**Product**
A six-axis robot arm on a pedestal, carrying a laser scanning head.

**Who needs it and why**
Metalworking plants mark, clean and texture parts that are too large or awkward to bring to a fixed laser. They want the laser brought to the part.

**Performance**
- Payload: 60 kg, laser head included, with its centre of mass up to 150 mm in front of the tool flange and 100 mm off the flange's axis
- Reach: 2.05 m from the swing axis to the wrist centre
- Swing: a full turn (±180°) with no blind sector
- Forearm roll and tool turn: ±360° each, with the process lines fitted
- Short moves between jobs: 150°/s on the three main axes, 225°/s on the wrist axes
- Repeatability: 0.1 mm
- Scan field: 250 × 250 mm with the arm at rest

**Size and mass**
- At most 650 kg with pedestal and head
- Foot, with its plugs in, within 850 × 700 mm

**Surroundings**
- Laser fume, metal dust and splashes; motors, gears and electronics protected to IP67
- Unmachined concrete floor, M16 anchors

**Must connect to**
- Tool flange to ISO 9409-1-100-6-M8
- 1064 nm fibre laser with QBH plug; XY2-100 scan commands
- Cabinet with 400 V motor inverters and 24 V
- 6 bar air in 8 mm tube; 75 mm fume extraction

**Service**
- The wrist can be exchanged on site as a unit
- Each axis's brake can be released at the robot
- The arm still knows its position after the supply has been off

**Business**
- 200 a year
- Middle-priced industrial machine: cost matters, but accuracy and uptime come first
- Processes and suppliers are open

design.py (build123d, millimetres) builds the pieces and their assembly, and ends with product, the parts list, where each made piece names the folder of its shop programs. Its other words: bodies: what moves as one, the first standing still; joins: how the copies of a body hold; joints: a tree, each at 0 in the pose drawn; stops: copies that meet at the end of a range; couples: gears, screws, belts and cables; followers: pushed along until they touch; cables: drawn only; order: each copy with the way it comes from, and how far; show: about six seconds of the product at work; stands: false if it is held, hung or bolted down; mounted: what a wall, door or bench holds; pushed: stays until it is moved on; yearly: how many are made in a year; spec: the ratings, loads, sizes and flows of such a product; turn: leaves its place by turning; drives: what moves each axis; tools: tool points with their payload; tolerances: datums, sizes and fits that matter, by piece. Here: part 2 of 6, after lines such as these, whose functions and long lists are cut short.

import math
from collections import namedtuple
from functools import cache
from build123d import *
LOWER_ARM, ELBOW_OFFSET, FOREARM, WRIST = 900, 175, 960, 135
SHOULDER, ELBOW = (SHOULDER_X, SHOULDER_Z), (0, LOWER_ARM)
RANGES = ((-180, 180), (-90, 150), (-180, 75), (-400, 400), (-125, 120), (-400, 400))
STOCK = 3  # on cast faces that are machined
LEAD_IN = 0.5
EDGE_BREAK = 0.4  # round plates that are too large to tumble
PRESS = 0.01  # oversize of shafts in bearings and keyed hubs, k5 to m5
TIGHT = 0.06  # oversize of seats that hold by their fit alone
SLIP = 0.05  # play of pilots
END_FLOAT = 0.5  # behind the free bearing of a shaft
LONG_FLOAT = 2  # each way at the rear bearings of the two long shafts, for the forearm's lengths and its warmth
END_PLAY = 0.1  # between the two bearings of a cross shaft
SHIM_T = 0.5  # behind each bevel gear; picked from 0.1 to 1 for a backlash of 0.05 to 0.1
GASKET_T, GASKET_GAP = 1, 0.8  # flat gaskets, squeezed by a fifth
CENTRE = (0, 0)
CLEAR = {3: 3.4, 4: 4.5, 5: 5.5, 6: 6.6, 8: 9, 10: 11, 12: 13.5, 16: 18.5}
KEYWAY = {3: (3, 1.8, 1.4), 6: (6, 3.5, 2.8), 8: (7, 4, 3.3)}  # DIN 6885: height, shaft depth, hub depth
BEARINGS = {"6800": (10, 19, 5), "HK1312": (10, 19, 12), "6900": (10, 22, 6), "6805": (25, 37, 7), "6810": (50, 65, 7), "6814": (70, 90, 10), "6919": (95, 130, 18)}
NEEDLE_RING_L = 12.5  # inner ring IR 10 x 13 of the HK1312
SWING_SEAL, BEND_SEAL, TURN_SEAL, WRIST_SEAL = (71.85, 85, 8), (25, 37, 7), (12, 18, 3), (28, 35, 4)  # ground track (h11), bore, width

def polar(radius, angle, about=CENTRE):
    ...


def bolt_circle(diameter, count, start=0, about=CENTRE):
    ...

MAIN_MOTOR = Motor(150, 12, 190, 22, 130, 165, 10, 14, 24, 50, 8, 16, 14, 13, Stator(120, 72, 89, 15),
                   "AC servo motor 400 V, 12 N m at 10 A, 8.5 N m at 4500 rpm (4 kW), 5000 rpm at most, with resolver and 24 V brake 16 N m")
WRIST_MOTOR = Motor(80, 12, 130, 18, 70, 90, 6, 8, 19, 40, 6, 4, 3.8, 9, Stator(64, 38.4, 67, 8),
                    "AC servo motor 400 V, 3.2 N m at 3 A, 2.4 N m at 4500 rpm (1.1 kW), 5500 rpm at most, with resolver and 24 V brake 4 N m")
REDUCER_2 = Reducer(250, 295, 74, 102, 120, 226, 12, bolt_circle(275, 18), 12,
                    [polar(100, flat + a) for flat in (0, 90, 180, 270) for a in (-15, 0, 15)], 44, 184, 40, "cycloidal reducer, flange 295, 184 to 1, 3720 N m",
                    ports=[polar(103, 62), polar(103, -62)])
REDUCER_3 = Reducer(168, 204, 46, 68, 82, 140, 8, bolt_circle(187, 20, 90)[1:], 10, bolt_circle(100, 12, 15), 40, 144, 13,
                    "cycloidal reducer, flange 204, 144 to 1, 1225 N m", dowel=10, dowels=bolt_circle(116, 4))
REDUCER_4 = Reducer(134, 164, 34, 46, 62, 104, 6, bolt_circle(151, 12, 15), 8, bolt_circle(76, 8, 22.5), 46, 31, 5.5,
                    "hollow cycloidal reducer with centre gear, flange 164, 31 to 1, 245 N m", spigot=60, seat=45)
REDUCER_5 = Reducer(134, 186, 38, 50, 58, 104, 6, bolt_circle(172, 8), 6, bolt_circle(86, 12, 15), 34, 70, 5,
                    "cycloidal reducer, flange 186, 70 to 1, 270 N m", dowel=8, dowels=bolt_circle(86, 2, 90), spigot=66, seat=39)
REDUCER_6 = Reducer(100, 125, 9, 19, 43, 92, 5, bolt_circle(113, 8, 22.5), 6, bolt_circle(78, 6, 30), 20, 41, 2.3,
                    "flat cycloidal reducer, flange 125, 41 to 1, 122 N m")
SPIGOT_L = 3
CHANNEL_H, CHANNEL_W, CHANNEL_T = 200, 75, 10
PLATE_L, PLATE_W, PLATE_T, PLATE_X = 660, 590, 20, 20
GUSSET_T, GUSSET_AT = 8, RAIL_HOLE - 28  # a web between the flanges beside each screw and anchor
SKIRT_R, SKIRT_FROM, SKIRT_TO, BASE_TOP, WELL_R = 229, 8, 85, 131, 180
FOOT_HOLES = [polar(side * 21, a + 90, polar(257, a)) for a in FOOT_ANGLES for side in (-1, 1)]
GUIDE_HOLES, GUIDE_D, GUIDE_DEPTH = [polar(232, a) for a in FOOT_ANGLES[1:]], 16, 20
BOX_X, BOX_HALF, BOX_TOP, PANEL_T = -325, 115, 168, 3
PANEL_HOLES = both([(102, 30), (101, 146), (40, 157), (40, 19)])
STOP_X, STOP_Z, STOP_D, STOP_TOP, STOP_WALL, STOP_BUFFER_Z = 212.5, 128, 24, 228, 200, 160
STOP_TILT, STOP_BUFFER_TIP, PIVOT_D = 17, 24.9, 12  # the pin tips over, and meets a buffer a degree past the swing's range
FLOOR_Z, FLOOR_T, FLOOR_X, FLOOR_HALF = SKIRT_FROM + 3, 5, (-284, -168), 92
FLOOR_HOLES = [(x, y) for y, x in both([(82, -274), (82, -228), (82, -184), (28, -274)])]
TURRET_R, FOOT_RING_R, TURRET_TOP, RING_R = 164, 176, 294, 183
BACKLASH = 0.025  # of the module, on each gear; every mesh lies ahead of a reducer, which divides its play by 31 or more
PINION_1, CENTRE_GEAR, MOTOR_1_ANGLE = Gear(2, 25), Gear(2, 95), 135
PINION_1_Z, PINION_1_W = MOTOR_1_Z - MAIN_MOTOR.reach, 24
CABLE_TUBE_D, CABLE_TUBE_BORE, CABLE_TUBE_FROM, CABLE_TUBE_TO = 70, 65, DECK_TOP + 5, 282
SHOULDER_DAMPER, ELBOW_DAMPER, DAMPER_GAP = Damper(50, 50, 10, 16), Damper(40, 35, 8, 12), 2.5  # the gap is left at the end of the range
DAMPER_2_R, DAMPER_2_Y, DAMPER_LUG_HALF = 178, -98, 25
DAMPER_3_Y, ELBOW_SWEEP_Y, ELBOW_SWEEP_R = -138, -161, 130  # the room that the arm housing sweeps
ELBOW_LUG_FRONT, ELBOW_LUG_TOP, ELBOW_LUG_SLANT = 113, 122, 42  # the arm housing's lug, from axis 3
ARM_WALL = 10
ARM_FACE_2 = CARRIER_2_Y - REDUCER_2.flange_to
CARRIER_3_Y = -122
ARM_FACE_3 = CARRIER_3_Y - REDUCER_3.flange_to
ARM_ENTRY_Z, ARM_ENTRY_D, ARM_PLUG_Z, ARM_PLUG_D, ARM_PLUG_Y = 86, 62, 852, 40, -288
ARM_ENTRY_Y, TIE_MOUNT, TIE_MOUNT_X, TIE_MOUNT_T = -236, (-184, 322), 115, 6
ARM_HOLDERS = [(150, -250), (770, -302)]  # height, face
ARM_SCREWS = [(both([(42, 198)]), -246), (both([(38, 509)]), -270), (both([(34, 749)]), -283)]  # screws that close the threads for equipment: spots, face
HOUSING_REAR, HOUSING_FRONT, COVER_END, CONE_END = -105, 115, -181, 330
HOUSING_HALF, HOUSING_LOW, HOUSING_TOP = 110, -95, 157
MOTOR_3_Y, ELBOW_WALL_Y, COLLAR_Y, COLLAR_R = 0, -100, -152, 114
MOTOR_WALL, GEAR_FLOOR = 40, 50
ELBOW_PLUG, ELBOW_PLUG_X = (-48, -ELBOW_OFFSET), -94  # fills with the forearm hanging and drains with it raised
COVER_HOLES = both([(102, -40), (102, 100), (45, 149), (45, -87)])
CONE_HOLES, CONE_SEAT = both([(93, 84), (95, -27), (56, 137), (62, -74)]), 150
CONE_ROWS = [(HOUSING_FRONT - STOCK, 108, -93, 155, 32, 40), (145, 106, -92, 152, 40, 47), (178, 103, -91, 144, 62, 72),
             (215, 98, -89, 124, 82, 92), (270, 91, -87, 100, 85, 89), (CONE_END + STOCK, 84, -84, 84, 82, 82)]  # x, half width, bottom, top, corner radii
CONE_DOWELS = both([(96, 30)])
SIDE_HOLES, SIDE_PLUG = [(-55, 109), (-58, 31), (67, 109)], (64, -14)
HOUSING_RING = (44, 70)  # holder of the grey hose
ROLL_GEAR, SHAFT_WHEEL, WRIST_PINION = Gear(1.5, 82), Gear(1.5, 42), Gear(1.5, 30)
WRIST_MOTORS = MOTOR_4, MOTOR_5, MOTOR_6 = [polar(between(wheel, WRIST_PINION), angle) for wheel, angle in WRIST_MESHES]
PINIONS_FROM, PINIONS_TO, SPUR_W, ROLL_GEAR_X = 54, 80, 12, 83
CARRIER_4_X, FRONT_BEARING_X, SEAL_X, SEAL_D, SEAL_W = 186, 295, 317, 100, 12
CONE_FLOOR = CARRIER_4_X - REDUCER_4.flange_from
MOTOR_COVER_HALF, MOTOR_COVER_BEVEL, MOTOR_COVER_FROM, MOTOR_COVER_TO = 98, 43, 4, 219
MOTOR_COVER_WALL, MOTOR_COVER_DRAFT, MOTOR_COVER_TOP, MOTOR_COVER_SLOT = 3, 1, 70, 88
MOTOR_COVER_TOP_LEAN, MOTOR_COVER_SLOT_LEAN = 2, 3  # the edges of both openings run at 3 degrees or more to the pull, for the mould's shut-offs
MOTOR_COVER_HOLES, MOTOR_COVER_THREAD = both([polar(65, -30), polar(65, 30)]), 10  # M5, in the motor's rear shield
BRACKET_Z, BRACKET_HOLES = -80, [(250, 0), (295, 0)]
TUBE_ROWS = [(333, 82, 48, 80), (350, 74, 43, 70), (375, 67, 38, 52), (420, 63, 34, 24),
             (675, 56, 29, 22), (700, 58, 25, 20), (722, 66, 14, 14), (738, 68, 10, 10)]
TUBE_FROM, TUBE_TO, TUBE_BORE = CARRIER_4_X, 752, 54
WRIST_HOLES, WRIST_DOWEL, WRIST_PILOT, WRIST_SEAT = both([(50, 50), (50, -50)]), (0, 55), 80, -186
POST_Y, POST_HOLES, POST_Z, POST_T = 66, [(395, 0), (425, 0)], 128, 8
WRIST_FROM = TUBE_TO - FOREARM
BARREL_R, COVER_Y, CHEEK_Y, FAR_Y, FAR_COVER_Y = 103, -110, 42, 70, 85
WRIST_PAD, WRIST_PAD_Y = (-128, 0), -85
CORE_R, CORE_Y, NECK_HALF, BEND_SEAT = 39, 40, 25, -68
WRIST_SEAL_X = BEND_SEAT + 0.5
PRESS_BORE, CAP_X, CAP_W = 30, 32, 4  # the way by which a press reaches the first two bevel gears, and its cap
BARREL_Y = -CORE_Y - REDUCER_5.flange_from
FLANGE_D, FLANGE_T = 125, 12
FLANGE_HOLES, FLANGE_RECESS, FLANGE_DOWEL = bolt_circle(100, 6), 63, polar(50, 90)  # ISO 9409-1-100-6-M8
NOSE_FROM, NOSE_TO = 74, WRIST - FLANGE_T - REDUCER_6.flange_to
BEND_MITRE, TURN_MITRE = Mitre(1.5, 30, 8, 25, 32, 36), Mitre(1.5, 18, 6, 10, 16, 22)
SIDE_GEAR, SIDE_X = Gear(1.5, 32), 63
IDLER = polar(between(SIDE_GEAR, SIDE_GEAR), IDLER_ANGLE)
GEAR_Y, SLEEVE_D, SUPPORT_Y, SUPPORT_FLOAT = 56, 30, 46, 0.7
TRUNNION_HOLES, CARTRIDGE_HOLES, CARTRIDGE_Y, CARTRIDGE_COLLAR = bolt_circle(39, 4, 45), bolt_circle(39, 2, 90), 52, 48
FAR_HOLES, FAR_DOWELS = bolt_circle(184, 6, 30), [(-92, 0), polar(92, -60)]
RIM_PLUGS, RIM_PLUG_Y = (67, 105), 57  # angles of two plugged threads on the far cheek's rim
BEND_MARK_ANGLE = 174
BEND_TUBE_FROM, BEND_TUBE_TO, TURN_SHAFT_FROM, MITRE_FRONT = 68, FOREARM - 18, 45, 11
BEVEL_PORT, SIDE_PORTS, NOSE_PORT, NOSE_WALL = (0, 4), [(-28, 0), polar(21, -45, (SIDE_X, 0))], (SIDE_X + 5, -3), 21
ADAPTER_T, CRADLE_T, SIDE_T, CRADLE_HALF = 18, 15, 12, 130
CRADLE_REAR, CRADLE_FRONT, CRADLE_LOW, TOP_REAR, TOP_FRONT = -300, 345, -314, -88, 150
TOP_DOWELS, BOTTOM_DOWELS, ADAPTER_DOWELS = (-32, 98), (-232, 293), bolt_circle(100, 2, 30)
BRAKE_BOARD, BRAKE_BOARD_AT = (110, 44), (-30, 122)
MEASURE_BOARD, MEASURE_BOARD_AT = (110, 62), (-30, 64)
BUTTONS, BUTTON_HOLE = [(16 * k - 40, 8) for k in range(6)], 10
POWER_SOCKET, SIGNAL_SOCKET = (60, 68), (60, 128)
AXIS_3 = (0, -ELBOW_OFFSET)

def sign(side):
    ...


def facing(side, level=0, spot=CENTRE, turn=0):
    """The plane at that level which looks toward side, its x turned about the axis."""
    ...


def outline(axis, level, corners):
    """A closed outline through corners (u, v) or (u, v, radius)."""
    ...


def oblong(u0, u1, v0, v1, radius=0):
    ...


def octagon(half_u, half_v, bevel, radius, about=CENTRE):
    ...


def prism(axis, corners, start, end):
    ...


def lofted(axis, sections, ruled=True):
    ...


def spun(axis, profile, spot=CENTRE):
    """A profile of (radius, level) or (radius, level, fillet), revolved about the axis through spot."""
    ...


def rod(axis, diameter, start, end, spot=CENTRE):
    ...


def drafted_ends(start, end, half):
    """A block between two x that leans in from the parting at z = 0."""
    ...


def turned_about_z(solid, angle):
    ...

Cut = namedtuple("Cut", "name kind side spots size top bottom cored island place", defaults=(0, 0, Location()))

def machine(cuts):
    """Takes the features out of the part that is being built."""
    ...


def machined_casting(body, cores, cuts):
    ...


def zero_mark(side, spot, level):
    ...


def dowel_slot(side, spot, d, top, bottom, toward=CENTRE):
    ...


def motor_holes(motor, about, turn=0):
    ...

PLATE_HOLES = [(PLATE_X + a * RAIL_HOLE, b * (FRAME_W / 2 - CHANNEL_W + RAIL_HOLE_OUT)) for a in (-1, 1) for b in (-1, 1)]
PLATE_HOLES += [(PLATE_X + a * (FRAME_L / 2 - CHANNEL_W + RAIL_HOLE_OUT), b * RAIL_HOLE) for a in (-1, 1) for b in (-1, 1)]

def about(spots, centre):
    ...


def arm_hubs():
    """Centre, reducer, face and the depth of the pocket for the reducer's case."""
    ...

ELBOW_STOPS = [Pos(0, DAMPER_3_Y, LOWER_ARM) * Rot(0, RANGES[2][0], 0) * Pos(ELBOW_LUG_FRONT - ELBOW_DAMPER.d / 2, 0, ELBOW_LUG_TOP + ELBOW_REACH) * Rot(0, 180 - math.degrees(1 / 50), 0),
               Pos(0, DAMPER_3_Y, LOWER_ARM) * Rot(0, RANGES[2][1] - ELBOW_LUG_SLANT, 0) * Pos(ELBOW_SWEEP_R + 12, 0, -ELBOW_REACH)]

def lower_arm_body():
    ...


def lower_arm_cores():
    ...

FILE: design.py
LOWER_ARM_CUTS = [
    Cut("face of the shoulder", "pocket", "+Y", [CENTRE], REDUCER_2.flange_d + 8, ARM_FACE_2 + 5, ARM_FACE_2, REDUCER_2.body - 8),
    Cut("face of the elbow", "pocket", "+Y", [ELBOW], REDUCER_3.flange_d + 8, ELBOW_SWEEP_Y, ARM_FACE_3, REDUCER_3.body - 8),
    *(Cut("pilot of the reducer", "seat", "+Y", [centre], unit.body, face, face - depth, unit.body - 64) for centre, unit, face, depth in arm_hubs()),
    Cut("shoulder screws", "tap", "+Y", REDUCER_2.case_holes, 12, ARM_FACE_2, ARM_FACE_2 - 23),
    Cut("elbow screws", "tap", "+Y", about(REDUCER_3.case_holes, ELBOW), 8, ARM_FACE_3, ARM_FACE_3 - 19),
    *(Cut("shoulder damper", "tap", side, [(DAMPER_2_Y, DAMPER_2_R)], SHOULDER_DAMPER.stud, sign(side) * DAMPER_LUG_HALF,
          sign(side) * (DAMPER_LUG_HALF - SHOULDER_DAMPER.stud_length - 1)) for side in ("-X", "+X")),
    *(Cut("elbow damper", "tap", "+Z", [CENTRE], ELBOW_DAMPER.stud, 1, -ELBOW_DAMPER.stud_length - 1, place=place) for place in ELBOW_STOPS),
    zero_mark("+Y", (0, RING_R + 8), DAMPER_2_Y + SHOULDER_DAMPER.d / 2 + 1),
    zero_mark("-X", (ARM_FACE_3 - 6, LOWER_ARM), -REDUCER_3.flange_d / 2 - 2),
    *(Cut("seats for equipment", "spot", "-Y", spots, 16, face - 5, face) for spots, face in ARM_SCREWS),
    *(Cut("threads for equipment", "tap through", "-Y", spots, 8, face, face + ARM_WALL + 1) for spots, face in ARM_SCREWS),
    Cut("seat of the grommet's rim", "pocket", "-Y", [(0, ARM_ENTRY_Z)], ARM_ENTRY_D + 12, ARM_ENTRY_Y - 9, ARM_ENTRY_Y, ARM_ENTRY_D - 8),
    Cut("entry of the harness", "pocket", "-Y", [(0, ARM_ENTRY_Z)], ARM_ENTRY_D, ARM_ENTRY_Y, ARM_ENTRY_Y + 11, ARM_ENTRY_D - 8),
    Cut("tie mount", "tap", "+X", [TIE_MOUNT], 6, TIE_MOUNT_X, TIE_MOUNT_X - 8),
    Cut("seat of the plug's rim", "pocket", "-Y", [(0, ARM_PLUG_Z)], ARM_PLUG_D + 10, ARM_PLUG_Y - 5, ARM_PLUG_Y, ARM_PLUG_D - 8),
    Cut("plug", "pocket", "-Y", [(0, ARM_PLUG_Z)], ARM_PLUG_D, ARM_PLUG_Y, ARM_PLUG_Y + 14, ARM_PLUG_D - 8),
    *(Cut("seat of the cable holder", "spot", "-Y", [(0, z)], 32, face - 4, face) for z, face in ARM_HOLDERS),
    *(Cut("cable holder", "tap", "-Y", [(0, z)], 8, face, face + 15) for z, face in ARM_HOLDERS),
]


def make_lower_arm():
    return machined_casting(lower_arm_body(), lower_arm_cores(), LOWER_ARM_CUTS)


# ---- Arm housing, rear cover and cone ----
def housing_section(inset, low=None):
    half, top, low = HOUSING_HALF - inset, HOUSING_TOP - inset, HOUSING_LOW + inset if low is None else low
    return [(-half, low, max(34 - inset, 14)), (half, low, max(34 - inset, 14)), (half, top, max(42 - inset, 20)), (-half, top, max(42 - inset, 20))]


def gear_room(start, end):
    """The room of the spur gears, open toward start, with a boss for each screw and dowel."""
    with BuildPart() as room:
        add(lofted("X", [(x, housing_section(k)) for x, k in ((start, 15), (HOUSING_FRONT, 13), (end - math.copysign(3, end - start), 14), (end, 17))]))
        add([rod("X", 22, start, end, spot) for spot in CONE_HOLES + CONE_DOWELS], mode=Mode.SUBTRACT)
        add(rod("X", 168, start, end))
    return room.part


@cache
def arm_housing_body():
    with BuildPart() as housing:
        add(lofted("X", [(HOUSING_REAR - STOCK, housing_section(2.2)), (0, housing_section(0)), (HOUSING_FRONT + STOCK, housing_section(2.4))]))
        add(spun("Y", [(0, COLLAR_Y - 5), (COLLAR_R, COLLAR_Y, 5), (COLLAR_R, -112, 25), (96, -70, 40), (96, -30, 20), (100, -18, 10), (100, MOTOR_3_Y + 2), (0, MOTOR_3_Y + 6)], AXIS_3))
        add(lofted("Z", [(z, [(-x, -30, 10), (-x + 4, y + 3, 30), (0, y), (x - 4, y + 3, 30), (x, -30, 10), (0, -26)]) for z, x, y in ((-160, 88, -142), (-110, 88, -138), (-75, 92, -124), (-45, 98, -105))], False))  # saddle
        slope = math.tan(math.radians(ELBOW_LUG_SLANT))
        add(lofted("X", [(x, oblong(DAMPER_3_Y - ELBOW_DAMPER.d / 2 + x / 50, -100, low + AXIS_3[1], ELBOW_LUG_TOP + (ELBOW_LUG_FRONT - x) / 50 + AXIS_3[1], 3))
                         for x, low in ((0, 80 * slope - 2), (80, 80 * slope), (ELBOW_LUG_FRONT, ELBOW_LUG_FRONT * slope))]))  # lug for the dampers
    return housing.part


@cache
def arm_housing_cores():
    with BuildPart() as gears:
        add(gear_room(HOUSING_FRONT + 30, GEAR_FLOOR + 1))
        add(rod("Y", 56, -HOUSING_HALF, -89, SIDE_PLUG), mode=Mode.SUBTRACT)
        add([rod("X", 52, MOTOR_WALL - 10, GEAR_FLOOR + 5, spot) for spot in WRIST_MOTORS])
        add(lofted("X", [(HOUSING_REAR - 30, housing_section(13.5)), (MOTOR_WALL - STOCK, housing_section(12))]))
    elbow = spun("Y", [(0, COLLAR_Y - 30), (88, COLLAR_Y - 27), (88, CARRIER_3_Y - STOCK), (26, CARRIER_3_Y - STOCK), (26, ELBOW_WALL_Y + STOCK), (95, ELBOW_WALL_Y + STOCK, 6),
                       (83, -70, 10), (83, -36, 10), (62, -26), (62, MOTOR_3_Y + 27), (0, MOTOR_3_Y + 30)], AXIS_3)
    return [gears.part, elbow]


ARM_HOUSING_CUTS = [
    Cut("face of the cone", "face", "+X", [(0, 31)], (240, 280, 0), HOUSING_FRONT + STOCK, HOUSING_FRONT),
    Cut("cone screws", "tap", "+X", CONE_HOLES, 8, HOUSING_FRONT, HOUSING_FRONT - 18),
    Cut("cone dowels", "ream", "+X", CONE_DOWELS, 8, HOUSING_FRONT, HOUSING_FRONT - 10),
    Cut("bearing of the turn shaft", "seat", "+X", [CENTRE], 22, GEAR_FLOOR + 1, TURN_SHAFT_FROM - LONG_FLOAT),
    Cut("face of the cover", "face", "-X", [(0, 31)], (226, 256, 0), HOUSING_REAR - STOCK, HOUSING_REAR),
    Cut("faces of the wrist motors", "pocket", "-X", WRIST_MOTORS, (86, 86, 0, 21), MOTOR_WALL - STOCK, MOTOR_WALL, 52),
    Cut("pilots of the wrist motors", "bore", "-X", WRIST_MOTORS, WRIST_MOTOR.pilot, MOTOR_WALL, MOTOR_WALL + 3.5, 52),
    Cut("screws of the wrist motors", "tap", "-X", [h for m in WRIST_MOTORS for h in motor_holes(WRIST_MOTOR, m)], 6, MOTOR_WALL, MOTOR_WALL + 14),
    Cut("cover screws", "tap", "-X", COVER_HOLES, 5, HOUSING_REAR, HOUSING_REAR + 12),
    Cut("seat of the elbow's oil plug", "spot", "-X", [ELBOW_PLUG], 22, ELBOW_PLUG_X - 5, ELBOW_PLUG_X),
    Cut("elbow's oil plug", "plug", "-X", [ELBOW_PLUG], 12, ELBOW_PLUG_X, ELBOW_PLUG_X + 13),
    zero_mark("-X", (COLLAR_Y + 9, AXIS_3[1]), -COLLAR_R),
    Cut("seat of carrier 3", "seat", "-Y", [AXIS_3], REDUCER_3.carrier, CARRIER_3_Y - STOCK, CARRIER_3_Y, 50),
    Cut("carrier screws", "drill", "-Y", about(REDUCER_3.carrier_holes, AXIS_3), CLEAR[10], CARRIER_3_Y, ELBOW_WALL_Y + 4),
    Cut("carrier dowels", "ream", "-Y", about(REDUCER_3.dowels, AXIS_3), REDUCER_3.dowel, CARRIER_3_Y, CARRIER_3_Y + 15),
    Cut("seats for equipment", "spot", "-Y", SIDE_HOLES, 14, -HOUSING_HALF - 1, 2 - HOUSING_HALF),
    Cut("threads for equipment", "tap", "-Y", SIDE_HOLES, 6, 2 - HOUSING_HALF, 9 - HOUSING_HALF),
    Cut("recess of the oil plug", "spot", "-Y", [SIDE_PLUG], 44, -HOUSING_HALF - 4, 8 - HOUSING_HALF),
    Cut("oil plug", "plug", "-Y", [SIDE_PLUG], 12, 8 - HOUSING_HALF, -88),
    Cut("face of motor 3", "pocket", "+Y", [AXIS_3], (156, 154, 0), MOTOR_3_Y + 7, MOTOR_3_Y),
    Cut("pilot of motor 3", "seat", "+Y", [AXIS_3], MAIN_MOTOR.pilot, MOTOR_3_Y, MOTOR_3_Y - 5, 122),
    Cut("screws of motor 3", "tap", "+Y", motor_holes(MAIN_MOTOR, AXIS_3), 10, MOTOR_3_Y, MOTOR_3_Y - 20),
    Cut("seat of the hose holder", "spot", "+Y", [HOUSING_RING], 25, HOUSING_HALF + 1, HOUSING_HALF - 2),
    Cut("hose holder", "tap", "+Y", [HOUSING_RING], 8, HOUSING_HALF - 2, HOUSING_HALF - 15),
    Cut("seats of the carrier screws", "spot", "+Y", about(REDUCER_3.carrier_holes, AXIS_3), 22, ELBOW_WALL_Y + 4, ELBOW_WALL_Y),
]


def make_arm_housing():
    return machined_casting(arm_housing_body(), arm_housing_cores(), ARM_HOUSING_CUTS)


COVER_ENTRY, COVER_ENTRY_D = (-30, -35), 40
COVER_LEADS = bolt_circle(15, 3, 90), bolt_circle(22, 3, 150)  # the wrist motors' power and resolver leads in their grommet


@cache
def rear_cover_body():
    return lofted("X", [(x, housing_section(k)) for x, k in ((HOUSING_REAR + STOCK, 2), (HOUSING_REAR - 12, 2.5), (HOUSING_REAR - 16, 12), (COVER_END + 12, 22), (COVER_END + 3, 27), (COVER_END, 35))])


@cache
def rear_cover_cores():
    rows = ((HOUSING_REAR + 30, 16), (HOUSING_REAR + STOCK, 15), (HOUSING_REAR - 16, 19), (COVER_END + 14, 27), (COVER_END + 6, 35))
    return [lofted("X", [(x, housing_section(k)) for x, k in rows])]


REAR_COVER_CUTS = [
    Cut("joint face", "face", "+X", [(0, 31)], (240, 280, 0), HOUSING_REAR + STOCK, HOUSING_REAR),
    Cut("screws", "drill", "+X", COVER_HOLES, CLEAR[5], HOUSING_REAR, HOUSING_REAR - 17),
    Cut("seats of the screws", "spot", "-X", COVER_HOLES, 10, HOUSING_REAR - 34, HOUSING_REAR - 11),
    Cut("entry of the harness", "seat", "-X", [COVER_ENTRY], COVER_ENTRY_D, COVER_END, COVER_END + 7),
]


def make_rear_cover():
    return machined_casting(rear_cover_body(), rear_cover_cores(), REAR_COVER_CUTS)


def motor_cover_form(wall):
    """The hood's outside, with a well for each screw; with a wall, the room inside."""
    half, end, floor, slope = MOTOR_COVER_HALF - wall, MOTOR_COVER_TO - wall, MAIN_MOTOR.length + MOTOR_COVER_WALL - wall, math.tan(math.radians(MOTOR_COVER_DRAFT))
    with BuildPart() as form:
        extrude(Face(outline("Z", MOTOR_COVER_FROM, octagon(half, half, MOTOR_COVER_BEVEL - 0.6 * wall, 24 - wall))), end - MOTOR_COVER_FROM, taper=MOTOR_COVER_DRAFT)
        fillet(form.edges().group_by(Axis.Z)[-1], 6 - wall)
        well = [(0, floor), (5.5 + wall, floor, 1.2 + wall), (5.5 + wall + slope * (end - floor), end, 1.5 * MOTOR_COVER_WALL - wall), (12, end), (12, end + 1), (0, end + 1)]
        add([spun("Z", well, spot) for spot in MOTOR_COVER_HOLES], mode=Mode.SUBTRACT)
    return form.part


def motor_cover_openings():
    """The side that is open toward the arm housing, and the slot for the leads."""
    half, reach = MOTOR_COVER_SLOT / 2, 2 * MOTOR_COVER_HALF
    top = MOTOR_COVER_TOP + MOTOR_COVER_TO * math.tan(math.radians(MOTOR_COVER_TOP_LEAN))
    end = half - MAIN_MOTOR.length * math.tan(math.radians(MOTOR_COVER_SLOT_LEAN))
    return [prism("X", [(-MOTOR_COVER_TOP, 0), (-top, MOTOR_COVER_TO), (-reach, MOTOR_COVER_TO), (-reach, 0)], -reach, reach),
            prism("X", [(-half, 0), (half, 0), (end, MAIN_MOTOR.length, 15), (-end, MAIN_MOTOR.length, 15)], -reach, 12 - MOTOR_COVER_HALF)]


def make_motor_cover():
    """A hood along z that stands on motor 3."""
    with BuildPart() as cover:
        add(motor_cover_form(0))
        add(motor_cover_form(MOTOR_COVER_WALL), mode=Mode.SUBTRACT)
        add(motor_cover_openings(), mode=Mode.SUBTRACT)
        with Locations(*MOTOR_COVER_HOLES):
            Hole(CLEAR[5] / 2)
    return cover.part


def cone_skin(wall):
    return lofted("X", [(x, [(wall - h, low + wall, r0 - wall), (h - wall, low + wall, r0 - wall), (h - wall, top - wall, r1 - wall), (wall - h, top - wall, r1 - wall)])
                        for x, h, low, top, r0, r1 in CONE_ROWS], bool(wall))


def scallops(half, start):
    """The open pockets in which the cone's screws sit."""
    pocket = lofted("Z", [(x, oblong(-h, 70, -h, h, h - 0.5)) for x, h in ((start, half), (CONE_END + 5, half + 3.5))])
    return [pocket.moved(facing("X", 0, (y, z), math.degrees(math.atan2(z - 31, y)) - 15 * (abs(y) > 90) * math.copysign(1, y * (z - 31))).location) for y, z in CONE_HOLES]


@cache
def cone_body():
    with BuildPart() as cone:
        add(cone_skin(0))
        add(scallops(8.5, CONE_SEAT + 2), mode=Mode.SUBTRACT)
    return cone.part


@cache
def cone_cores():
    with BuildPart() as core:
        add(spun("X", [(80, 176, 4), (150, 176), (150, 276), (50, 276), (50, 192), (80, 192, 4)]))
        add(cone_skin(12), mode=Mode.INTERSECT)
        add([*scallops(17, CONE_SEAT), prism("X", oblong(-120, 120, -120, 12), 160, 196)], mode=Mode.SUBTRACT)
        add(prism("X", oblong(-10, 10, -120, -62), 240, 280), mode=Mode.SUBTRACT)  # boss of the bracket's screw
        add(gear_room(HOUSING_FRONT - 30, CONE_FLOOR - STOCK))
        add(spun("X", [(0, 140), (64, 140), (64, 180), (56, 180), (56, 298), (61, 298), (61, CONE_END + 5), (60, CONE_END + 30), (0, CONE_END + 30)]))
    return [core.part]


CONE_CUTS = [
    Cut("joint face", "face", "-X", [(0, 31)], (240, 280, 0), HOUSING_FRONT - STOCK, HOUSING_FRONT),
    Cut("face of reducer 4", "pocket", "-X", [CENTRE], REDUCER_4.flange_d + 2, CONE_FLOOR - STOCK, CONE_FLOOR, REDUCER_4.body - 8),
    Cut("pilot of reducer 4", "seat", "-X", [CENTRE], REDUCER_4.body, CONE_FLOOR, CARRIER_4_X - 3, 110),
    Cut("screws of reducer 4", "tap", "-X", REDUCER_4.case_holes, 6, CONE_FLOOR, CONE_FLOOR + 15),
    Cut("screws", "drill", "-X", CONE_HOLES, CLEAR[8], HOUSING_FRONT, CONE_SEAT + 1),
    Cut("dowel", "ream", "-X", CONE_DOWELS[:1], 8, HOUSING_FRONT, HOUSING_FRONT + 11),
    dowel_slot("-X", CONE_DOWELS[1], 8, HOUSING_FRONT, HOUSING_FRONT + 11, CONE_DOWELS[0]),
    Cut("nose", "face", "+X", [CENTRE], 180, CONE_END + STOCK, CONE_END, 120),
    Cut("front bearing and seal", "seat", "+X", [CENTRE], 130, CONE_END, FRONT_BEARING_X - END_FLOAT, 110),
    Cut("seats of the screws", "spot", "+X", CONE_HOLES, 16, CONE_SEAT + 2, CONE_SEAT),
    Cut("flat for the cable bracket", "pocket", "-Z", [(272, 0)], (96, 110, 0), BRACKET_Z - 10, BRACKET_Z),
    Cut("cable bracket", "tap", "-Z", BRACKET_HOLES, 6, BRACKET_Z, BRACKET_Z + 10.5),
    zero_mark("-Z", (CONE_END - 5, 0), CONE_ROWS[-1][2]),
]


def make_cone():
    return machined_casting(cone_body(), cone_cores(), CONE_CUTS)


# ---- Forearm tube ----
def crowned(half_u, half_v, bevel, radius):
    """An octagon whose sides rise to the parting line."""
    corners = octagon(half_u, half_v, bevel, radius)
    return [(half_u + 1.2, 0), *corners[:4], (-half_u - 1.2, 0), *corners[4:]]


TUBE_JOURNALS = [(94, FRONT_BEARING_X - 1), (BEARINGS["6919"][0] + PRESS, FRONT_BEARING_X + BEARINGS["6919"][2]), (SEAL_D, TUBE_ROWS[0][0])]  # diameter, end


@cache
def forearm_tube_body():
    with BuildPart() as tube:
        first, last = TUBE_ROWS[0], TUBE_ROWS[-1]
        sections = [(x, crowned(h, h, bevel, r)) for x, h, bevel, r in [(first[0] - STOCK, *first[1:]), *TUBE_ROWS[1:]]]
        add([lofted("X", run, False) for run in (sections[:4], sections[3:5], sections[4:])])
        add(prism("X", crowned(last[1], *last[1:]), last[0], TUBE_TO + 5))
        add(spun("X", [(0, TUBE_FROM - 5), (50, TUBE_FROM - 5), (51, 305), (53, 310), (53, 326), (74, 329), (74, 335), (0, 335)]))
        add(lofted("Z", [(z, oblong(380 + k, 440 - k, 50, POST_Y + STOCK - k, 4)) for z, k in ((-16, 0.5), (0, 0), (16, 0.5))]))  # pad of the cable post
        add(drafted_ends(TUBE_FROM - STOCK - 0.5, TUBE_TO + STOCK + 0.5, 100), mode=Mode.INTERSECT)
    return tube.part


@cache
def forearm_tube_cores():
    return [spun("X", [(0, TUBE_FROM - 40), (TUBE_BORE / 2, TUBE_FROM - 40), (TUBE_BORE / 2, 212), (34, 226), (34, 335), (52, 375), (50, 480), (47, 670), (47, 715), (36, 732),
                       (36, TUBE_TO + 50), (0, TUBE_TO + 50)])]


FOREARM_TUBE_CUTS = [
    Cut("face of the wrist", "face", "+X", [CENTRE], (150, 150, 0), TUBE_TO + STOCK + 1, TUBE_TO),
    Cut("pilot of the wrist", "seat", "+X", [CENTRE], WRIST_PILOT, TUBE_TO, TUBE_TO - 5, 70),
    Cut("wrist screws", "tap", "+X", WRIST_HOLES, 10, TUBE_TO, TUBE_TO - 21),
    Cut("dowel", "ream", "+X", [WRIST_DOWEL], 8, TUBE_TO, TUBE_TO - 10),
    Cut("pad of the cable post", "pocket", "+Y", [(410, 0)], (64, 100, 0), POST_Y + 5, POST_Y),
    Cut("cable post", "tap", "+Y", POST_HOLES, 6, POST_Y, POST_Y - 9.5),
    Cut("pilot of carrier 4", "seat", "-X", [CENTRE], REDUCER_4.spigot, TUBE_FROM, TUBE_FROM + SPIGOT_L + 1, TUBE_BORE),
    Cut("carrier screws", "tap", "-X", REDUCER_4.carrier_holes, 8, TUBE_FROM, TUBE_FROM + 17),
    zero_mark("-Z", (TUBE_ROWS[0][0] + 5, 0), 3 - TUBE_ROWS[0][1]),
]


def steps(start, rows, inside=False, lead_in=LEAD_IN):
    """The line of a turned surface through rows of (diameter, end), with lead-ins at its ends and shoulders."""
    line, out = [], -1 if inside else 1
    relief = lambda n: not inside and 0 < n < len(rows) - 1 and rows[n][0] < min(rows[n - 1][0], rows[n + 1][0])
    for k, (d, end) in enumerate(rows):
        r, edge = d / 2, min(lead_in, abs(end - start) / 2 - 0.1)
        rises = [d and (not 0 <= n < len(rows) or (out * (d - rows[n][0]) > 1.5 and not relief(n))) for n in (k - 1, k + 1)]
        line += [(r - out * edge, start), (r, start + edge)] if rises[0] else [(r, start)]
        line += [(r, end - edge), (r - out * edge, end)] if rises[1] else [(r, end)]
        start = end
    return line


TUBE_OUTSIDE = steps(TUBE_FROM, TUBE_JOURNALS + [(200, 400)])[:-3]


def make_forearm_tube():
    with BuildPart() as tube:
        add(machined_casting(forearm_tube_body(), forearm_tube_cores(), []))
        add(spun("X", [(0, 90), (0, TUBE_FROM), *TUBE_OUTSIDE, (TUBE_OUTSIDE[-1][0], 90)]), mode=Mode.SUBTRACT)
        machine(FOREARM_TUBE_CUTS)
    return tube.part


# ---- Wrist housing and tilting body ----
@cache
def wrist_housing_body():
    with BuildPart() as wrist:
        add(lofted("X", [(x, crowned(*rest)) for x, *rest in ((WRIST_FROM - 9, 68, 68, 10, 10), (WRIST_SEAT + 2, 68, 68, 10, 10), (WRIST_SEAT + 10, 70, 68, 36, 10), (-90, 86, 70, 52, 10))]))
        add(drafted_ends(WRIST_FROM - 7, -92, 100), mode=Mode.INTERSECT)
        add(lofted("Z", [(z, oblong(-100, 0, -h, h)) for z, h in ((-NECK_HALF, CORE_Y - 3), (0, CORE_Y - 2), (NECK_HALF, CORE_Y - 3))]))
        add(lofted("Z", [(z, oblong(x, -100 - k, WRIST_PAD_Y - 2 + k, -70, 4)) for z, x, k in ((-18, -140, 1), (-9, -148, 0.5), (0, -150, 0), (9, -148, 0.5), (18, -140, 1))]))  # pad for equipment
        for angle in (RANGES[4][0], -RANGES[4][0]):  # scoops for the nose
            add(rod("X", FLANGE_D + 5, NOSE_FROM - 2, 170).rotate(Axis.Y, angle) & prism("Y", oblong(-200, 0, *sorted((-math.copysign(NECK_HALF + 0.5, angle), -math.copysign(200, angle)))), -90, 90), mode=Mode.SUBTRACT)
        add(spun("Y", [(0, -50), (NOSE_FROM - 3, -50), (NOSE_FROM - 3, -24, 2), (CORE_R, -22, 1), (CORE_R, 50), (0, 50)]) & turned_about_z(drafted_ends(-CORE_Y - STOCK, CORE_Y + STOCK, 75), 90))
    return wrist.part


@cache
def wrist_housing_cores():
    with BuildPart() as core:
        add([rod("X", 31, WRIST_FROM - 40, 0), spun("Y", [(0, -80), (30, -78), (30, 23, 5), (0, 23)])])
        add(lofted("X", [(x, octagon(*rest, 5)) for x, *rest in ((-196, 36, 36, 18), (-182, 50, 52, 30), (-140, 54, 52, 34), (-114, 54, 20, 10))]))
    return [core.part]


WRIST_HOUSING_CUTS = [
    Cut("end of the spigot", "face", "-X", [CENTRE], (150, 150, 0), WRIST_FROM - 7, WRIST_FROM - 4),
    Cut("joint face and spigot", "pocket", "-X", [CENTRE], 200, WRIST_FROM - 4, WRIST_FROM, 0, WRIST_PILOT - SLIP),
    Cut("bearings of the bend tube", "bore", "-X", [CENTRE], 37, WRIST_FROM - 4, BEND_SEAT),
    Cut("seal of the bevel room", "bore", "-X", [CENTRE], WRIST_SEAL[1], BEND_SEAT, WRIST_SEAL_X + WRIST_SEAL[2]),
    Cut("way of the bevel gear", "spot", "-X", [CENTRE], BEND_MITRE.hub + 1.5, WRIST_SEAL_X + WRIST_SEAL[2], -20),
    Cut("wrist screws", "drill", "-X", WRIST_HOLES, CLEAR[10], WRIST_FROM, WRIST_SEAT + 8),
    dowel_slot("-X", WRIST_DOWEL, 8, WRIST_FROM, WRIST_FROM + 11),
    Cut("screws of the bearing sleeve", "tap", "-X", bolt_circle(50, 3, 90), 4, WRIST_FROM - 4, WRIST_FROM + 6),
    Cut("seats of the wrist screws", "spot", "+X", WRIST_HOLES, 19, -90, WRIST_SEAT),
    Cut("way of the press", "bore", "+X", [CENTRE], PRESS_BORE, CORE_R, CAP_X - 4),
    Cut("face of carrier 5", "pocket", "-Y", [CENTRE], 2 * BARREL_R + 5, -90, -CORE_Y),
    Cut("seat for equipment", "spot", "-Y", [WRIST_PAD], 14, WRIST_PAD_Y - 3, WRIST_PAD_Y),
    Cut("thread for equipment", "tap", "-Y", [WRIST_PAD], 8, WRIST_PAD_Y, WRIST_PAD_Y + 14),
    Cut("room of the bevel gears", "seat", "-Y", [CENTRE], REDUCER_5.spigot, -CORE_Y, 26),
    Cut("carrier screws", "tap", "-Y", REDUCER_5.carrier_holes, 6, -CORE_Y, -CORE_Y + 13),
    Cut("carrier dowels", "ream", "-Y", REDUCER_5.dowels, REDUCER_5.dowel, -CORE_Y, -CORE_Y + 10),
    Cut("face of the trunnion", "pocket", "+Y", [CENTRE], 2 * BARREL_R + 5, 90, CORE_Y),
    Cut("pilot of the trunnion", "seat", "+Y", [CENTRE], SLEEVE_D, CORE_Y, 25),
    Cut("trunnion screws", "tap", "+Y", TRUNNION_HOLES, 4, CORE_Y, CORE_Y - 10),
    zero_mark("+Y", polar(BARREL_R + 8, BEND_MARK_ANGLE), 83),
    *(Cut("grease port", "plug", side, [BEVEL_PORT], 8, sign(side) * CORE_R, sign(side) * (REDUCER_5.spigot / 2 - 1)) for side in ("-Z", "+Z")),
]


def make_wrist_housing():
    return machined_casting(wrist_housing_body(), wrist_housing_cores(), WRIST_HOUSING_CUTS)


@cache
def tilting_body_body():
    with BuildPart() as tilt:
        add([rod("Y", 2 * BARREL_R, BARREL_Y - 10, FAR_Y + 10), rod("X", FLANGE_D, NOSE_FROM, NOSE_TO + 10)])
        add(lofted("Z", [(z, oblong(-120, NOSE_TO + k, BARREL_Y - k, FAR_Y + k)) for z, k in ((-110, 2.5), (0, 5), (110, 2.5))]), mode=Mode.INTERSECT)
    return tilt.part


def between_cheeks():
    return spun("Y", [(0, BARREL_Y - 33), (64, BARREL_Y - 27), (64, -CHEEK_Y), (BARREL_R - 4, -CHEEK_Y), (BARREL_R + 1, -CHEEK_Y - 5), (BARREL_R + 25, -CHEEK_Y + 20),
                      (BARREL_R + 25, CHEEK_Y - 20), (BARREL_R + 1, CHEEK_Y + 5), (BARREL_R - 4, CHEEK_Y), (26, CHEEK_Y), (26, FAR_Y + 28), (0, FAR_Y + 30)])

@cache
def tilting_body_cores():
    with BuildPart() as core:
        add(between_cheeks())
        add(spun("X", [(0, NOSE_FROM), (FLANGE_D / 2, NOSE_FROM, 6), (FLANGE_D / 2, NOSE_TO + STOCK), (0, NOSE_TO + STOCK)]), mode=Mode.SUBTRACT)
        add(prism("Y", [(SIDE_X - NOSE_WALL, -NOSE_WALL, 20), (80, -NOSE_WALL), (80, NOSE_WALL), (SIDE_X - NOSE_WALL, NOSE_WALL, 20)], -NOSE_WALL, CHEEK_Y + 1),
            mode=Mode.SUBTRACT)  # wall round the last bevel pair
    return [core.part]


RIM_SEATS = [Rot(0, 90 - angle, 0) * Pos(0, RIM_PLUG_Y, BARREL_R) for angle in RIM_PLUGS]
TILTING_BODY_CUTS = [
    Cut("face of the gear cover", "face", "+Y", [CENTRE], 2 * BARREL_R + 4, FAR_Y + 6, FAR_Y),
    Cut("room of the side gears", "pocket", "+Y", [IDLER, (SIDE_X, 0)], 55, FAR_Y, GEAR_Y),
    Cut("mouth of the support bearing", "pocket", "+Y", [CENTRE], 68, FAR_Y, GEAR_Y, 50),
    Cut("support bearing", "seat", "+Y", [CENTRE], 65, GEAR_Y, SUPPORT_Y, 50),
    Cut("shoulder of the support bearing", "pocket", "+Y", [CENTRE], 61, SUPPORT_Y, CHEEK_Y - 1, 50),
    Cut("bearing of the idler", "seat", "+Y", [IDLER], 22, GEAR_Y, GEAR_Y - 6),
    Cut("relief under the bearing", "spot", "+Y", [IDLER], 18, GEAR_Y - 6, GEAR_Y - 7),
    Cut("collar of the cartridge", "pocket", "+Y", [(SIDE_X, 0)], CARTRIDGE_COLLAR + 1, GEAR_Y, CARTRIDGE_Y),
    Cut("bearing cartridge", "seat", "+Y", [(SIDE_X, 0)], SLEEVE_D, CARTRIDGE_Y, 5),
    Cut("cartridge screws", "tap", "+Y", about(CARTRIDGE_HOLES, (SIDE_X, 0)), 3, CARTRIDGE_Y, CARTRIDGE_Y - 7),
    Cut("gear cover screws", "tap", "+Y", FAR_HOLES, 6, FAR_Y, FAR_Y - 14),
    Cut("gear cover dowels", "ream", "+Y", FAR_DOWELS, 8, FAR_Y, FAR_Y - 10),
    Cut("face of reducer 5", "face", "-Y", [CENTRE], 2 * BARREL_R + 4, BARREL_Y - 6, BARREL_Y, 126),
    Cut("pilot of reducer 5", "seat", "-Y", [CENTRE], REDUCER_5.body, BARREL_Y, 1 - CHEEK_Y, 126),
    Cut("cover screws", "tap", "-Y", REDUCER_5.case_holes, 6, BARREL_Y, BARREL_Y + 14),
    Cut("face of reducer 6", "face", "+X", [CENTRE], FLANGE_D + 4, NOSE_TO + 5, NOSE_TO),
    Cut("pilot of reducer 6", "seat", "+X", [CENTRE], REDUCER_6.body, NOSE_TO, WRIST - FLANGE_T - REDUCER_6.length - 0.5),
    Cut("screws of reducer 6", "tap", "+X", REDUCER_6.case_holes, 5, NOSE_TO, NOSE_TO - 12),
    Cut("room of the last bevel pair", "pocket", "+X", [CENTRE], 32, 80, SIDE_X),
    zero_mark("+Z", (NOSE_TO - 5, 0), FLANGE_D / 2),
    *(Cut("grease port", "plug", side, [NOSE_PORT], 8, sign(side) * NOSE_WALL, sign(side) * 13) for side in ("-Z", "+Z")),
    *(Cut("thread for equipment", "tap", "+Z", [CENTRE], 8, 0, -11.5, place=place) for place in RIM_SEATS),
]


def make_tilting_body():
    return machined_casting(tilting_body_body(), tilting_body_cores(), TILTING_BODY_CUTS)


# ---- Turned pieces along z: where they start, then (diameter, end) outside and inside ----
Turned = namedtuple("Turned", "start outside inside cuts lead_in", defaults=((), (), LEAD_IN))
Wheel = namedtuple("Wheel", "gear blank teeth_from teeth_to key")


def tip_diameter(gear):
    return gear.module * (gear.teeth + 2 + 2 * gear.shift)


def key_seat(width, length, middle, diameter):
    return Cut("keyway", "keyway", "+X", [(0, middle)], (length + width, width, 90), diameter / 2, diameter / 2 - KEYWAY[width][1])


def set_screw(level, hub, bore):
    return Cut("set screw", "tap through", "-X", [(0, level)], 5, -hub / 2, 1 - bore / 2)


def half_section(piece):
    outside = steps(piece.start, piece.outside, False, piece.lead_in)
    inside = steps(piece.start, piece.inside or [(0, piece.outside[-1][1])], True, piece.lead_in)
    return outside + inside[::-1]


# Keys with square ends: width, length, middle, shaft diameter. The hubs are a light press fit, set with retaining compound
SMALL_KEY = (3, 10)
BEND_KEYS = [(*SMALL_KEY, BEND_TUBE_FROM + 5, 24), (*SMALL_KEY, BEND_TUBE_TO - 9, 25)]
TURN_KEYS = [(*SMALL_KEY, PINIONS_FROM + 6, 10), (*SMALL_KEY, FOREARM - MITRE_FRONT - 5.5, 10)]
CROSS_KEYS = [(*SMALL_KEY, MITRE_FRONT + 5.5, 10), (*SMALL_KEY, GEAR_Y + 8, 10)]
BEND_SEAL_X, BEND_BEARING_X = ROLL_GEAR_X + 1, FOREARM + BEND_SEAT - 14
REAR_BEARING_X = BEND_SEAL_X + BEND_SEAL[2] + LONG_FLOAT
BEND_SHOULDER = REAR_BEARING_X + BEARINGS["6805"][2]
TURN_SEAL_X = BEND_TUBE_FROM + 8  # its back; the lip runs 5 from the end of its track
BEND_BACK, TURN_BACK = BEND_MITRE.back + SHIM_T, TURN_MITRE.back + SHIM_T  # from a bevel pair's apex to the face behind the shim
TURN_INPUT_SHOULDER = WRIST - FLANGE_T - SIDE_X - TURN_BACK
BEND_INPUT_KEY, TURN_INPUT_KEY = (*SMALL_KEY, 27 - CORE_Y, BEND_MITRE.bore), (*SMALL_KEY, TURN_INPUT_SHOULDER + 6, TURN_MITRE.bore)
NEEDLE_X = FOREARM - TURN_BACK - NEEDLE_RING_L  # needles take the bevel gear's side load, and the ball bearing behind them its thrust
NESTED_X = NEEDLE_X - BEARINGS["6800"][2]
# The turn shaft is hardened and ground shafting, h6. Two sealed needle bushes steady it, each pressed against a step in a seat that is reamed from the tube's end.
# Shaft and tube then whirl at 5500 rpm; they turn at 2460 and 2920, and at 5400 against each other, where the bushes allow 14000
TURN_SHAFT_D, BEND_TUBE_BORE, STEADY_D, STEADY_WAY, STEADY_DEPTH, STEADY_L = 12, 15, 16, 17, 190, 14
CUP_OVERSIZE = 0.03
STEADY_STEPS = REAR_STEP, FRONT_STEP = BEND_TUBE_FROM + STEADY_DEPTH, BEND_TUBE_TO - STEADY_DEPTH
STEADY_SEATS = [(STEADY_WAY, REAR_STEP - STEADY_L), (STEADY_D, REAR_STEP), (BEND_TUBE_BORE, FRONT_STEP), (STEADY_D, FRONT_STEP + STEADY_L), (STEADY_WAY, NESTED_X)]
COVER_T = BARREL_Y - COVER_Y
SWING_SET_Z, WRIST_SET_Z = 30, 19  # set screws of the pinions

STOP_PIN = Turned(-13, [(STOP_D, STOP_TOP - STOP_Z)], (), [Cut("pivot", "drill", "+X", [CENTRE], PIVOT_D + 0.5, STOP_D / 2, -STOP_D / 2)])
CABLE_TUBE = Turned(CABLE_TUBE_FROM, [(CABLE_TUBE_D + PRESS, CABLE_TUBE_FROM + BEARINGS["6814"][2]), (SWING_SEAL[0], TURRET_TOP - 24), (CABLE_TUBE_D + TIGHT, CABLE_TUBE_TO)],
                    [(CABLE_TUBE_BORE, CABLE_TUBE_TO)])
SWING_PINION = Wheel(PINION_1, Turned(0, [(tip_diameter(PINION_1), PINION_1_W), (40, 36)], [(MAIN_MOTOR.shaft, 36)], [set_screw(SWING_SET_Z, 40, MAIN_MOTOR.shaft)]),
                     0, PINION_1_W, MAIN_MOTOR.key)
ROLL_HUB = ROLL_GEAR_X - PINIONS_FROM
ROLL_PINION = Wheel(WRIST_PINION, Turned(0, [(32, ROLL_HUB), (tip_diameter(WRIST_PINION), ROLL_HUB + SPUR_W)], [(WRIST_MOTOR.shaft, ROLL_HUB + SPUR_W)],
                                         [set_screw(WRIST_SET_Z, 32, WRIST_MOTOR.shaft)]), ROLL_HUB, ROLL_HUB + SPUR_W, WRIST_MOTOR.key)
MOTOR_PINION = Wheel(WRIST_PINION, Turned(0, [(tip_diameter(WRIST_PINION), SPUR_W), (32, 26)], [(WRIST_MOTOR.shaft, 26)], [set_screw(WRIST_SET_Z, 32, WRIST_MOTOR.shaft)]),
                     0, SPUR_W, WRIST_MOTOR.key)
BEND_WHEEL = Wheel(SHAFT_WHEEL, Turned(0, [(tip_diameter(SHAFT_WHEEL), SPUR_W)], [(24, SPUR_W)]), 0, SPUR_W, 3)
TURN_WHEEL = Wheel(SHAFT_WHEEL, Turned(-3, [(16, 0), (tip_diameter(SHAFT_WHEEL), SPUR_W), (16, 14)], [(10, 14)]), 0, SPUR_W, 3)
SIDE_WHEEL = Wheel(SIDE_GEAR, Turned(0, [(16, 2), (tip_diameter(SIDE_GEAR), 12), (16, 14)], [(10, 14)]), 2, 12, 3)
BEND_TUBE = Turned(BEND_TUBE_FROM, [(24 + 2 * PRESS, PINIONS_TO), (25 + PRESS, BEND_SHOULDER), (28, BEND_BEARING_X), (25 + PRESS, BEND_TUBE_TO)],
                   [(TURN_SEAL[1], TURN_SEAL_X), *STEADY_SEATS, (BEARINGS["6800"][1], BEND_TUBE_TO)], [key_seat(*k) for k in BEND_KEYS])
TURN_SHAFT = Turned(TURN_SHAFT_FROM, [(10 + PRESS, BEND_TUBE_FROM), (TURN_SHAFT_D, NESTED_X), (10 + PRESS, FOREARM - MITRE_FRONT)],
                    (), [key_seat(*k) for k in TURN_KEYS], 0.3)
CROSS_SHAFT = Turned(MITRE_FRONT, [(10 + PRESS, FAR_Y)], (), [key_seat(*k) for k in CROSS_KEYS])
IDLER_SHAFT = Turned(GEAR_Y - 6, [(10 + PRESS, FAR_Y + 6)], (), [key_seat(*CROSS_KEYS[1])])
SPACER = Turned(WRIST_FROM - 4, [(36, BEND_BEARING_X - FOREARM)], [(32, BEND_BEARING_X - FOREARM)])
GEAR_SPACER = Turned(BEND_SEAT, [(WRIST_SEAL[0], -BEND_BACK)], [(BEND_MITRE.bore + SLIP, -BEND_BACK)], (), 0.3)  # the seal's track; retaining compound seals its bore
# The trunnion's collar stands clear over the 6810's outer ring and ends its float
TRUNNION = Turned(TURN_MITRE.back, [(SLEEVE_D - SLIP, CORE_Y), (50 + PRESS, SUPPORT_Y + 7), (54, SUPPORT_Y + 7 + SUPPORT_FLOAT), (BEARINGS["6810"][1] - 1, GEAR_Y)],
                  [(22, TURN_BACK + 6), (19, GEAR_Y - 6 - END_PLAY), (22, GEAR_Y)],
                  [Cut("screw heads", "spot", "+Z", TRUNNION_HOLES, 8, GEAR_Y, CORE_Y + 8), Cut("screws", "drill", "+Z", TRUNNION_HOLES, CLEAR[4], CORE_Y + 8, CORE_Y)])
CARTRIDGE = Turned(TURN_MITRE.back, [(SLEEVE_D - SLIP, CARTRIDGE_Y), (CARTRIDGE_COLLAR, GEAR_Y + 1.5)], [(22, TURN_BACK + 6), (19, GEAR_Y - 6 - END_PLAY), (22, GEAR_Y + 1.5)],
                   [Cut("screw heads", "spot", "+Z", CARTRIDGE_HOLES, 6, GEAR_Y + 1.5, CARTRIDGE_Y + 2), Cut("screws", "drill", "+Z", CARTRIDGE_HOLES, CLEAR[3], CARTRIDGE_Y + 2, CARTRIDGE_Y)])
WRIST_COVER = Turned(0.5, [(2 * BARREL_R, COVER_T)], [(REDUCER_5.flange_d + SLIP, 12), (REDUCER_5.body + 4, 22), (0, COVER_T)],
                     [Cut("dished face", "pocket", "+Z", [CENTRE], 140, COVER_T, COVER_T - 4, 0, 44),
                      Cut("screw heads", "spot", "+Z", REDUCER_5.case_holes, 11, COVER_T, 25), Cut("screws", "drill", "+Z", REDUCER_5.case_holes, CLEAR[6], 25, 12),
                      Cut("grease plug", "tap through", "+Z", [CENTRE], 8, COVER_T, 22)])
GEAR_COVER = Turned(-FAR_COVER_Y, [(2 * BARREL_R, -FAR_Y)], (),
                    [Cut("bearing of the idler", "seat", "+Z", [IDLER], 22, -FAR_Y, -FAR_Y - 6 - END_FLOAT), zero_mark("-Z", polar(BARREL_R - 4, BEND_MARK_ANGLE), -FAR_COVER_Y),
                     Cut("relief under the bearing", "spot", "+Z", [IDLER], 18, -FAR_Y - 6 - END_FLOAT, -FAR_Y - 7.5),
                     Cut("reliefs over the shafts", "spot", "+Z", [CENTRE, (SIDE_X, 0)], 18, -FAR_Y, -FAR_Y - 2),
                     Cut("dowel", "ream through", "+Z", FAR_DOWELS[:1], 8, -FAR_Y, -FAR_COVER_Y), dowel_slot("+Z", FAR_DOWELS[1], 8, -FAR_Y, -FAR_COVER_Y - 0.3, FAR_DOWELS[0]),
                     Cut("screws", "drill", "+Z", FAR_HOLES, CLEAR[6], -FAR_Y, -FAR_COVER_Y), Cut("screw heads", "spot", "-Z", FAR_HOLES, 11, -FAR_COVER_Y, -FAR_Y - 9),
                     Cut("grease ports", "plug", "-Z", SIDE_PORTS, 8, -FAR_COVER_Y, -FAR_Y)])
TOOL_FLANGE = Turned(-3, [(30 - SLIP, 0), (FLANGE_D, FLANGE_T)], [(0, FLANGE_T - 6), (FLANGE_RECESS, FLANGE_T)],
                     [Cut("tool screws", "tap through", "+Z", FLANGE_HOLES, 8, FLANGE_T, 0), Cut("dowel", "ream through", "+Z", [FLANGE_DOWEL], 8, FLANGE_T, 0),
                      Cut("screw heads", "spot", "+Z", REDUCER_6.carrier_holes, 11, FLANGE_T, 5.5), Cut("screws", "drill", "+Z", REDUCER_6.carrier_holes, CLEAR[6], 5.5, 0),
                      zero_mark("+Y", (0, FLANGE_T / 2), FLANGE_D / 2)])
ADAPTER = Turned(-5, [(FLANGE_RECESS - SLIP, 0), (FLANGE_D, ADAPTER_T)], (),
                 [Cut("tool screws", "drill", "+Z", FLANGE_HOLES, CLEAR[8], ADAPTER_T, 0), Cut("dowels", "ream through", "+Z", ADAPTER_DOWELS, 8, ADAPTER_T, 0),
                  dowel_slot("+Z", FLANGE_DOWEL, 8, ADAPTER_T, -0.3)])


def make_turned(piece):
    with BuildPart() as turned:
        with BuildSketch(Plane.XZ):
            Polygon(*half_section(piece), align=None)
        revolve(axis=Axis.Z)
        machine(piece.cuts)
    return turned.part


def flank(gear, count=4):
    """Root radius, and the involute as (radius, half the tooth's angle) from its foot to the tip."""
    m, z, shift = gear
    pitch, root = m * z / 2, m * (z / 2 - 1.25 + shift)
    base, tip = pitch * math.cos(math.radians(20)), tip_diameter(gear) / 2
    involute = lambda r: math.tan(math.acos(min(1, base / r))) - math.acos(min(1, base / r))
    half, foot = m * (math.pi / 2 + 2 * shift * math.tan(math.radians(20)) - BACKLASH) / (2 * pitch), max(base, root)
    radii = [foot + (tip + 0.05 - foot) * (k / count) ** 1.5 for k in range(count + 1)]
    return root, [(r, math.degrees(half + involute(pitch) - involute(r))) for r in radii]


def tooth_gaps(gear):
    root, line = flank(gear)
    step, gaps = 360 / gear.teeth, []
    for k in range(gear.teeth):
        left, right = [Vector(polar(r, k * step + a)) for r, a in line], [Vector(polar(r, (k + 1) * step - a)) for r, a in line]
        floor = [Vector(polar(root, k * step + line[0][1])), Vector(polar(root, (k + 1) * step - line[0][1]))] if root < line[0][0] - 0.01 else []
        under, over = [left[0], *floor, right[0]], [right[-1], Vector(polar(line[-1][0] + gear.module, (k + 0.5) * step)), left[-1]]
        lines = [Edge.make_line(a, b) for run in (under, over) for a, b in zip(run, run[1:])]
        gaps.append(Face(Wire([Edge.make_spline(left), Edge.make_spline(right), *lines])))
    return gaps


def make_wheel(wheel):
    """A spur gear with a tooth and its keyway toward +x."""
    with BuildPart() as gear:
        add(make_turned(wheel.blank))
        add([Solid.extrude(gap.moved(Pos(0, 0, wheel.teeth_from)), (0, 0, wheel.teeth_to - wheel.teeth_from)) for gap in tooth_gaps(wheel.gear)], mode=Mode.SUBTRACT)
        if wheel.key:
            with BuildSketch():
                Rectangle(keyway_reach(wheel), wheel.key, align=(Align.MIN, Align.CENTER))
            extrude(amount=60, both=True, mode=Mode.SUBTRACT)
    return gear.part


def keyway_reach(wheel):
    return round(wheel.blank.inside[0][0]) / 2 + KEYWAY[wheel.key][2]


def make_stop_pin():
    return make_turned(STOP_PIN)


def make_cable_tube():
    return make_turned(CABLE_TUBE)


def make_bend_tube():
    return make_turned(BEND_TUBE)


def make_turn_shaft():
    return make_turned(TURN_SHAFT)


def make_cross_shaft():
    return make_turned(CROSS_SHAFT)


def make_idler_shaft():
    return make_turned(IDLER_SHAFT)


def make_bearing_spacer():
    return make_turned(SPACER)


def make_gear_spacer():
    return make_turned(GEAR_SPACER)


def make_trunnion():
    return make_turned(TRUNNION)


def make_cartridge():
    return make_turned(CARTRIDGE)


def make_wrist_cover():
    return make_turned(WRIST_COVER)


def make_gear_cover():
    return make_turned(GEAR_COVER)


def make_tool_flange():
    return make_turned(TOOL_FLANGE)


def make_adapter():
    return make_turned(ADAPTER)


def make_swing_pinion():
    return make_wheel(SWING_PINION)


def make_roll_pinion():
    return make_wheel(ROLL_PINION)


def make_motor_pinion():
    return make_wheel(MOTOR_PINION)


def make_bend_wheel():
    return make_wheel(BEND_WHEEL)


def make_turn_wheel():
    return make_wheel(TURN_WHEEL)


def make_side_gear():
    return make_wheel(SIDE_WHEEL)


# ---- Plates and brackets, drawn flat on z = 0 ----
Flat = namedtuple("Flat", "thickness corners holes windows cuts edge", defaults=((), (), 0))  # holes: (diameter, spots); edge: the chamfer on both faces


def board_holes(size, centre=CENTRE):
    return about([(a * (size[0] / 2 - 4), b * (size[1] / 2 - 4)) for a in (-1, 1) for b in (-1, 1)], centre)


MOUNTING_PLATE = Flat(PLATE_T, oblong(PLATE_X - PLATE_L / 2, PLATE_X + PLATE_L / 2, -PLATE_W / 2, PLATE_W / 2, 10), [], (),
                      [Cut("base bolts", "tap through", "+Z", FOOT_HOLES, 16, PLATE_T, 0), Cut("guide pins", "ream through", "+Z", GUIDE_HOLES, GUIDE_D, PLATE_T, 0),
                       Cut("pedestal screws", "tap through", "+Z", PLATE_HOLES, 12, PLATE_T, 0)], EDGE_BREAK)  # the plate is too thin for blind threads of this length
GUSSET_HALF = CHANNEL_H / 2 - CHANNEL_T
GUSSET = Flat(GUSSET_T, [(CHANNEL_T + 14, -GUSSET_HALF), (CHANNEL_W - 5, -GUSSET_HALF), (CHANNEL_W - 5, GUSSET_HALF), (CHANNEL_T + 14, GUSSET_HALF),
                         (CHANNEL_T, GUSSET_HALF - 14), (CHANNEL_T, 14 - GUSSET_HALF)], [])
SOCKETS = [(POWER_SOCKET, 44), (SIGNAL_SOCKET, 26)]
STANDOFF_HOLES = board_holes(BRAKE_BOARD, BRAKE_BOARD_AT) + board_holes(MEASURE_BOARD, MEASURE_BOARD_AT)
SOCKET_HOLES = [h for spot, d in SOCKETS for h in bolt_circle(d + 14, 4, 45, spot)]
PANEL_OUTLINE = oblong(3 - BOX_HALF, BOX_HALF - 3, SKIRT_FROM + 2, BOX_TOP - 2, 6)
CONNECTOR_PLATE = Flat(PANEL_T, PANEL_OUTLINE, [(CLEAR[6], PANEL_HOLES), (BUTTON_HOLE, about(BUTTONS, BRAKE_BOARD_AT)), *((d + 0.5, [spot]) for spot, d in SOCKETS)], (),
                       [Cut("standoffs", "drill", "+Z", STANDOFF_HOLES, 4.2, PANEL_T, 0), Cut("socket screws", "tap through", "+Z", SOCKET_HOLES, 3, PANEL_T, 0)])
GASKET = Flat(GASKET_T, PANEL_OUTLINE, [(CLEAR[6], PANEL_HOLES)], [oblong(23 - BOX_HALF, BOX_HALF - 23, SKIRT_FROM + 20, BOX_TOP - 20, 6)])
FLOOR_COVER = Flat(FLOOR_T, oblong(*FLOOR_X, -FLOOR_HALF, FLOOR_HALF, 9), [], (), [Cut("screws", "drill", "+Z", FLOOR_HOLES, CLEAR[4], FLOOR_T, 0)])
FLOOR_GASKET = Flat(GASKET_T, FLOOR_COVER.corners, [(CLEAR[4], FLOOR_HOLES)])
RETAINER = Flat(3, octagon(31, 31, 18, 20), [(31, [CENTRE]), (CLEAR[4], bolt_circle(50, 3, 90))])
CABLE_POST = Flat(POST_T, [(380, -15, 4), (440, -15, 4), (440, 60, 10), (412, POST_Z + 14, 6), (380, POST_Z + 14, 6)], [], (),
                  [Cut("screws", "drill", "+Z", POST_HOLES, CLEAR[6], POST_T, 0), Cut("cable holder", "tap through", "+Z", [(POST_HOLES[0][0], POST_Z)], 8, POST_T, 0)])
TOP_Z, BOTTOM_Z = -ADAPTER_T - CRADLE_T / 2, CRADLE_LOW + CRADLE_T / 2
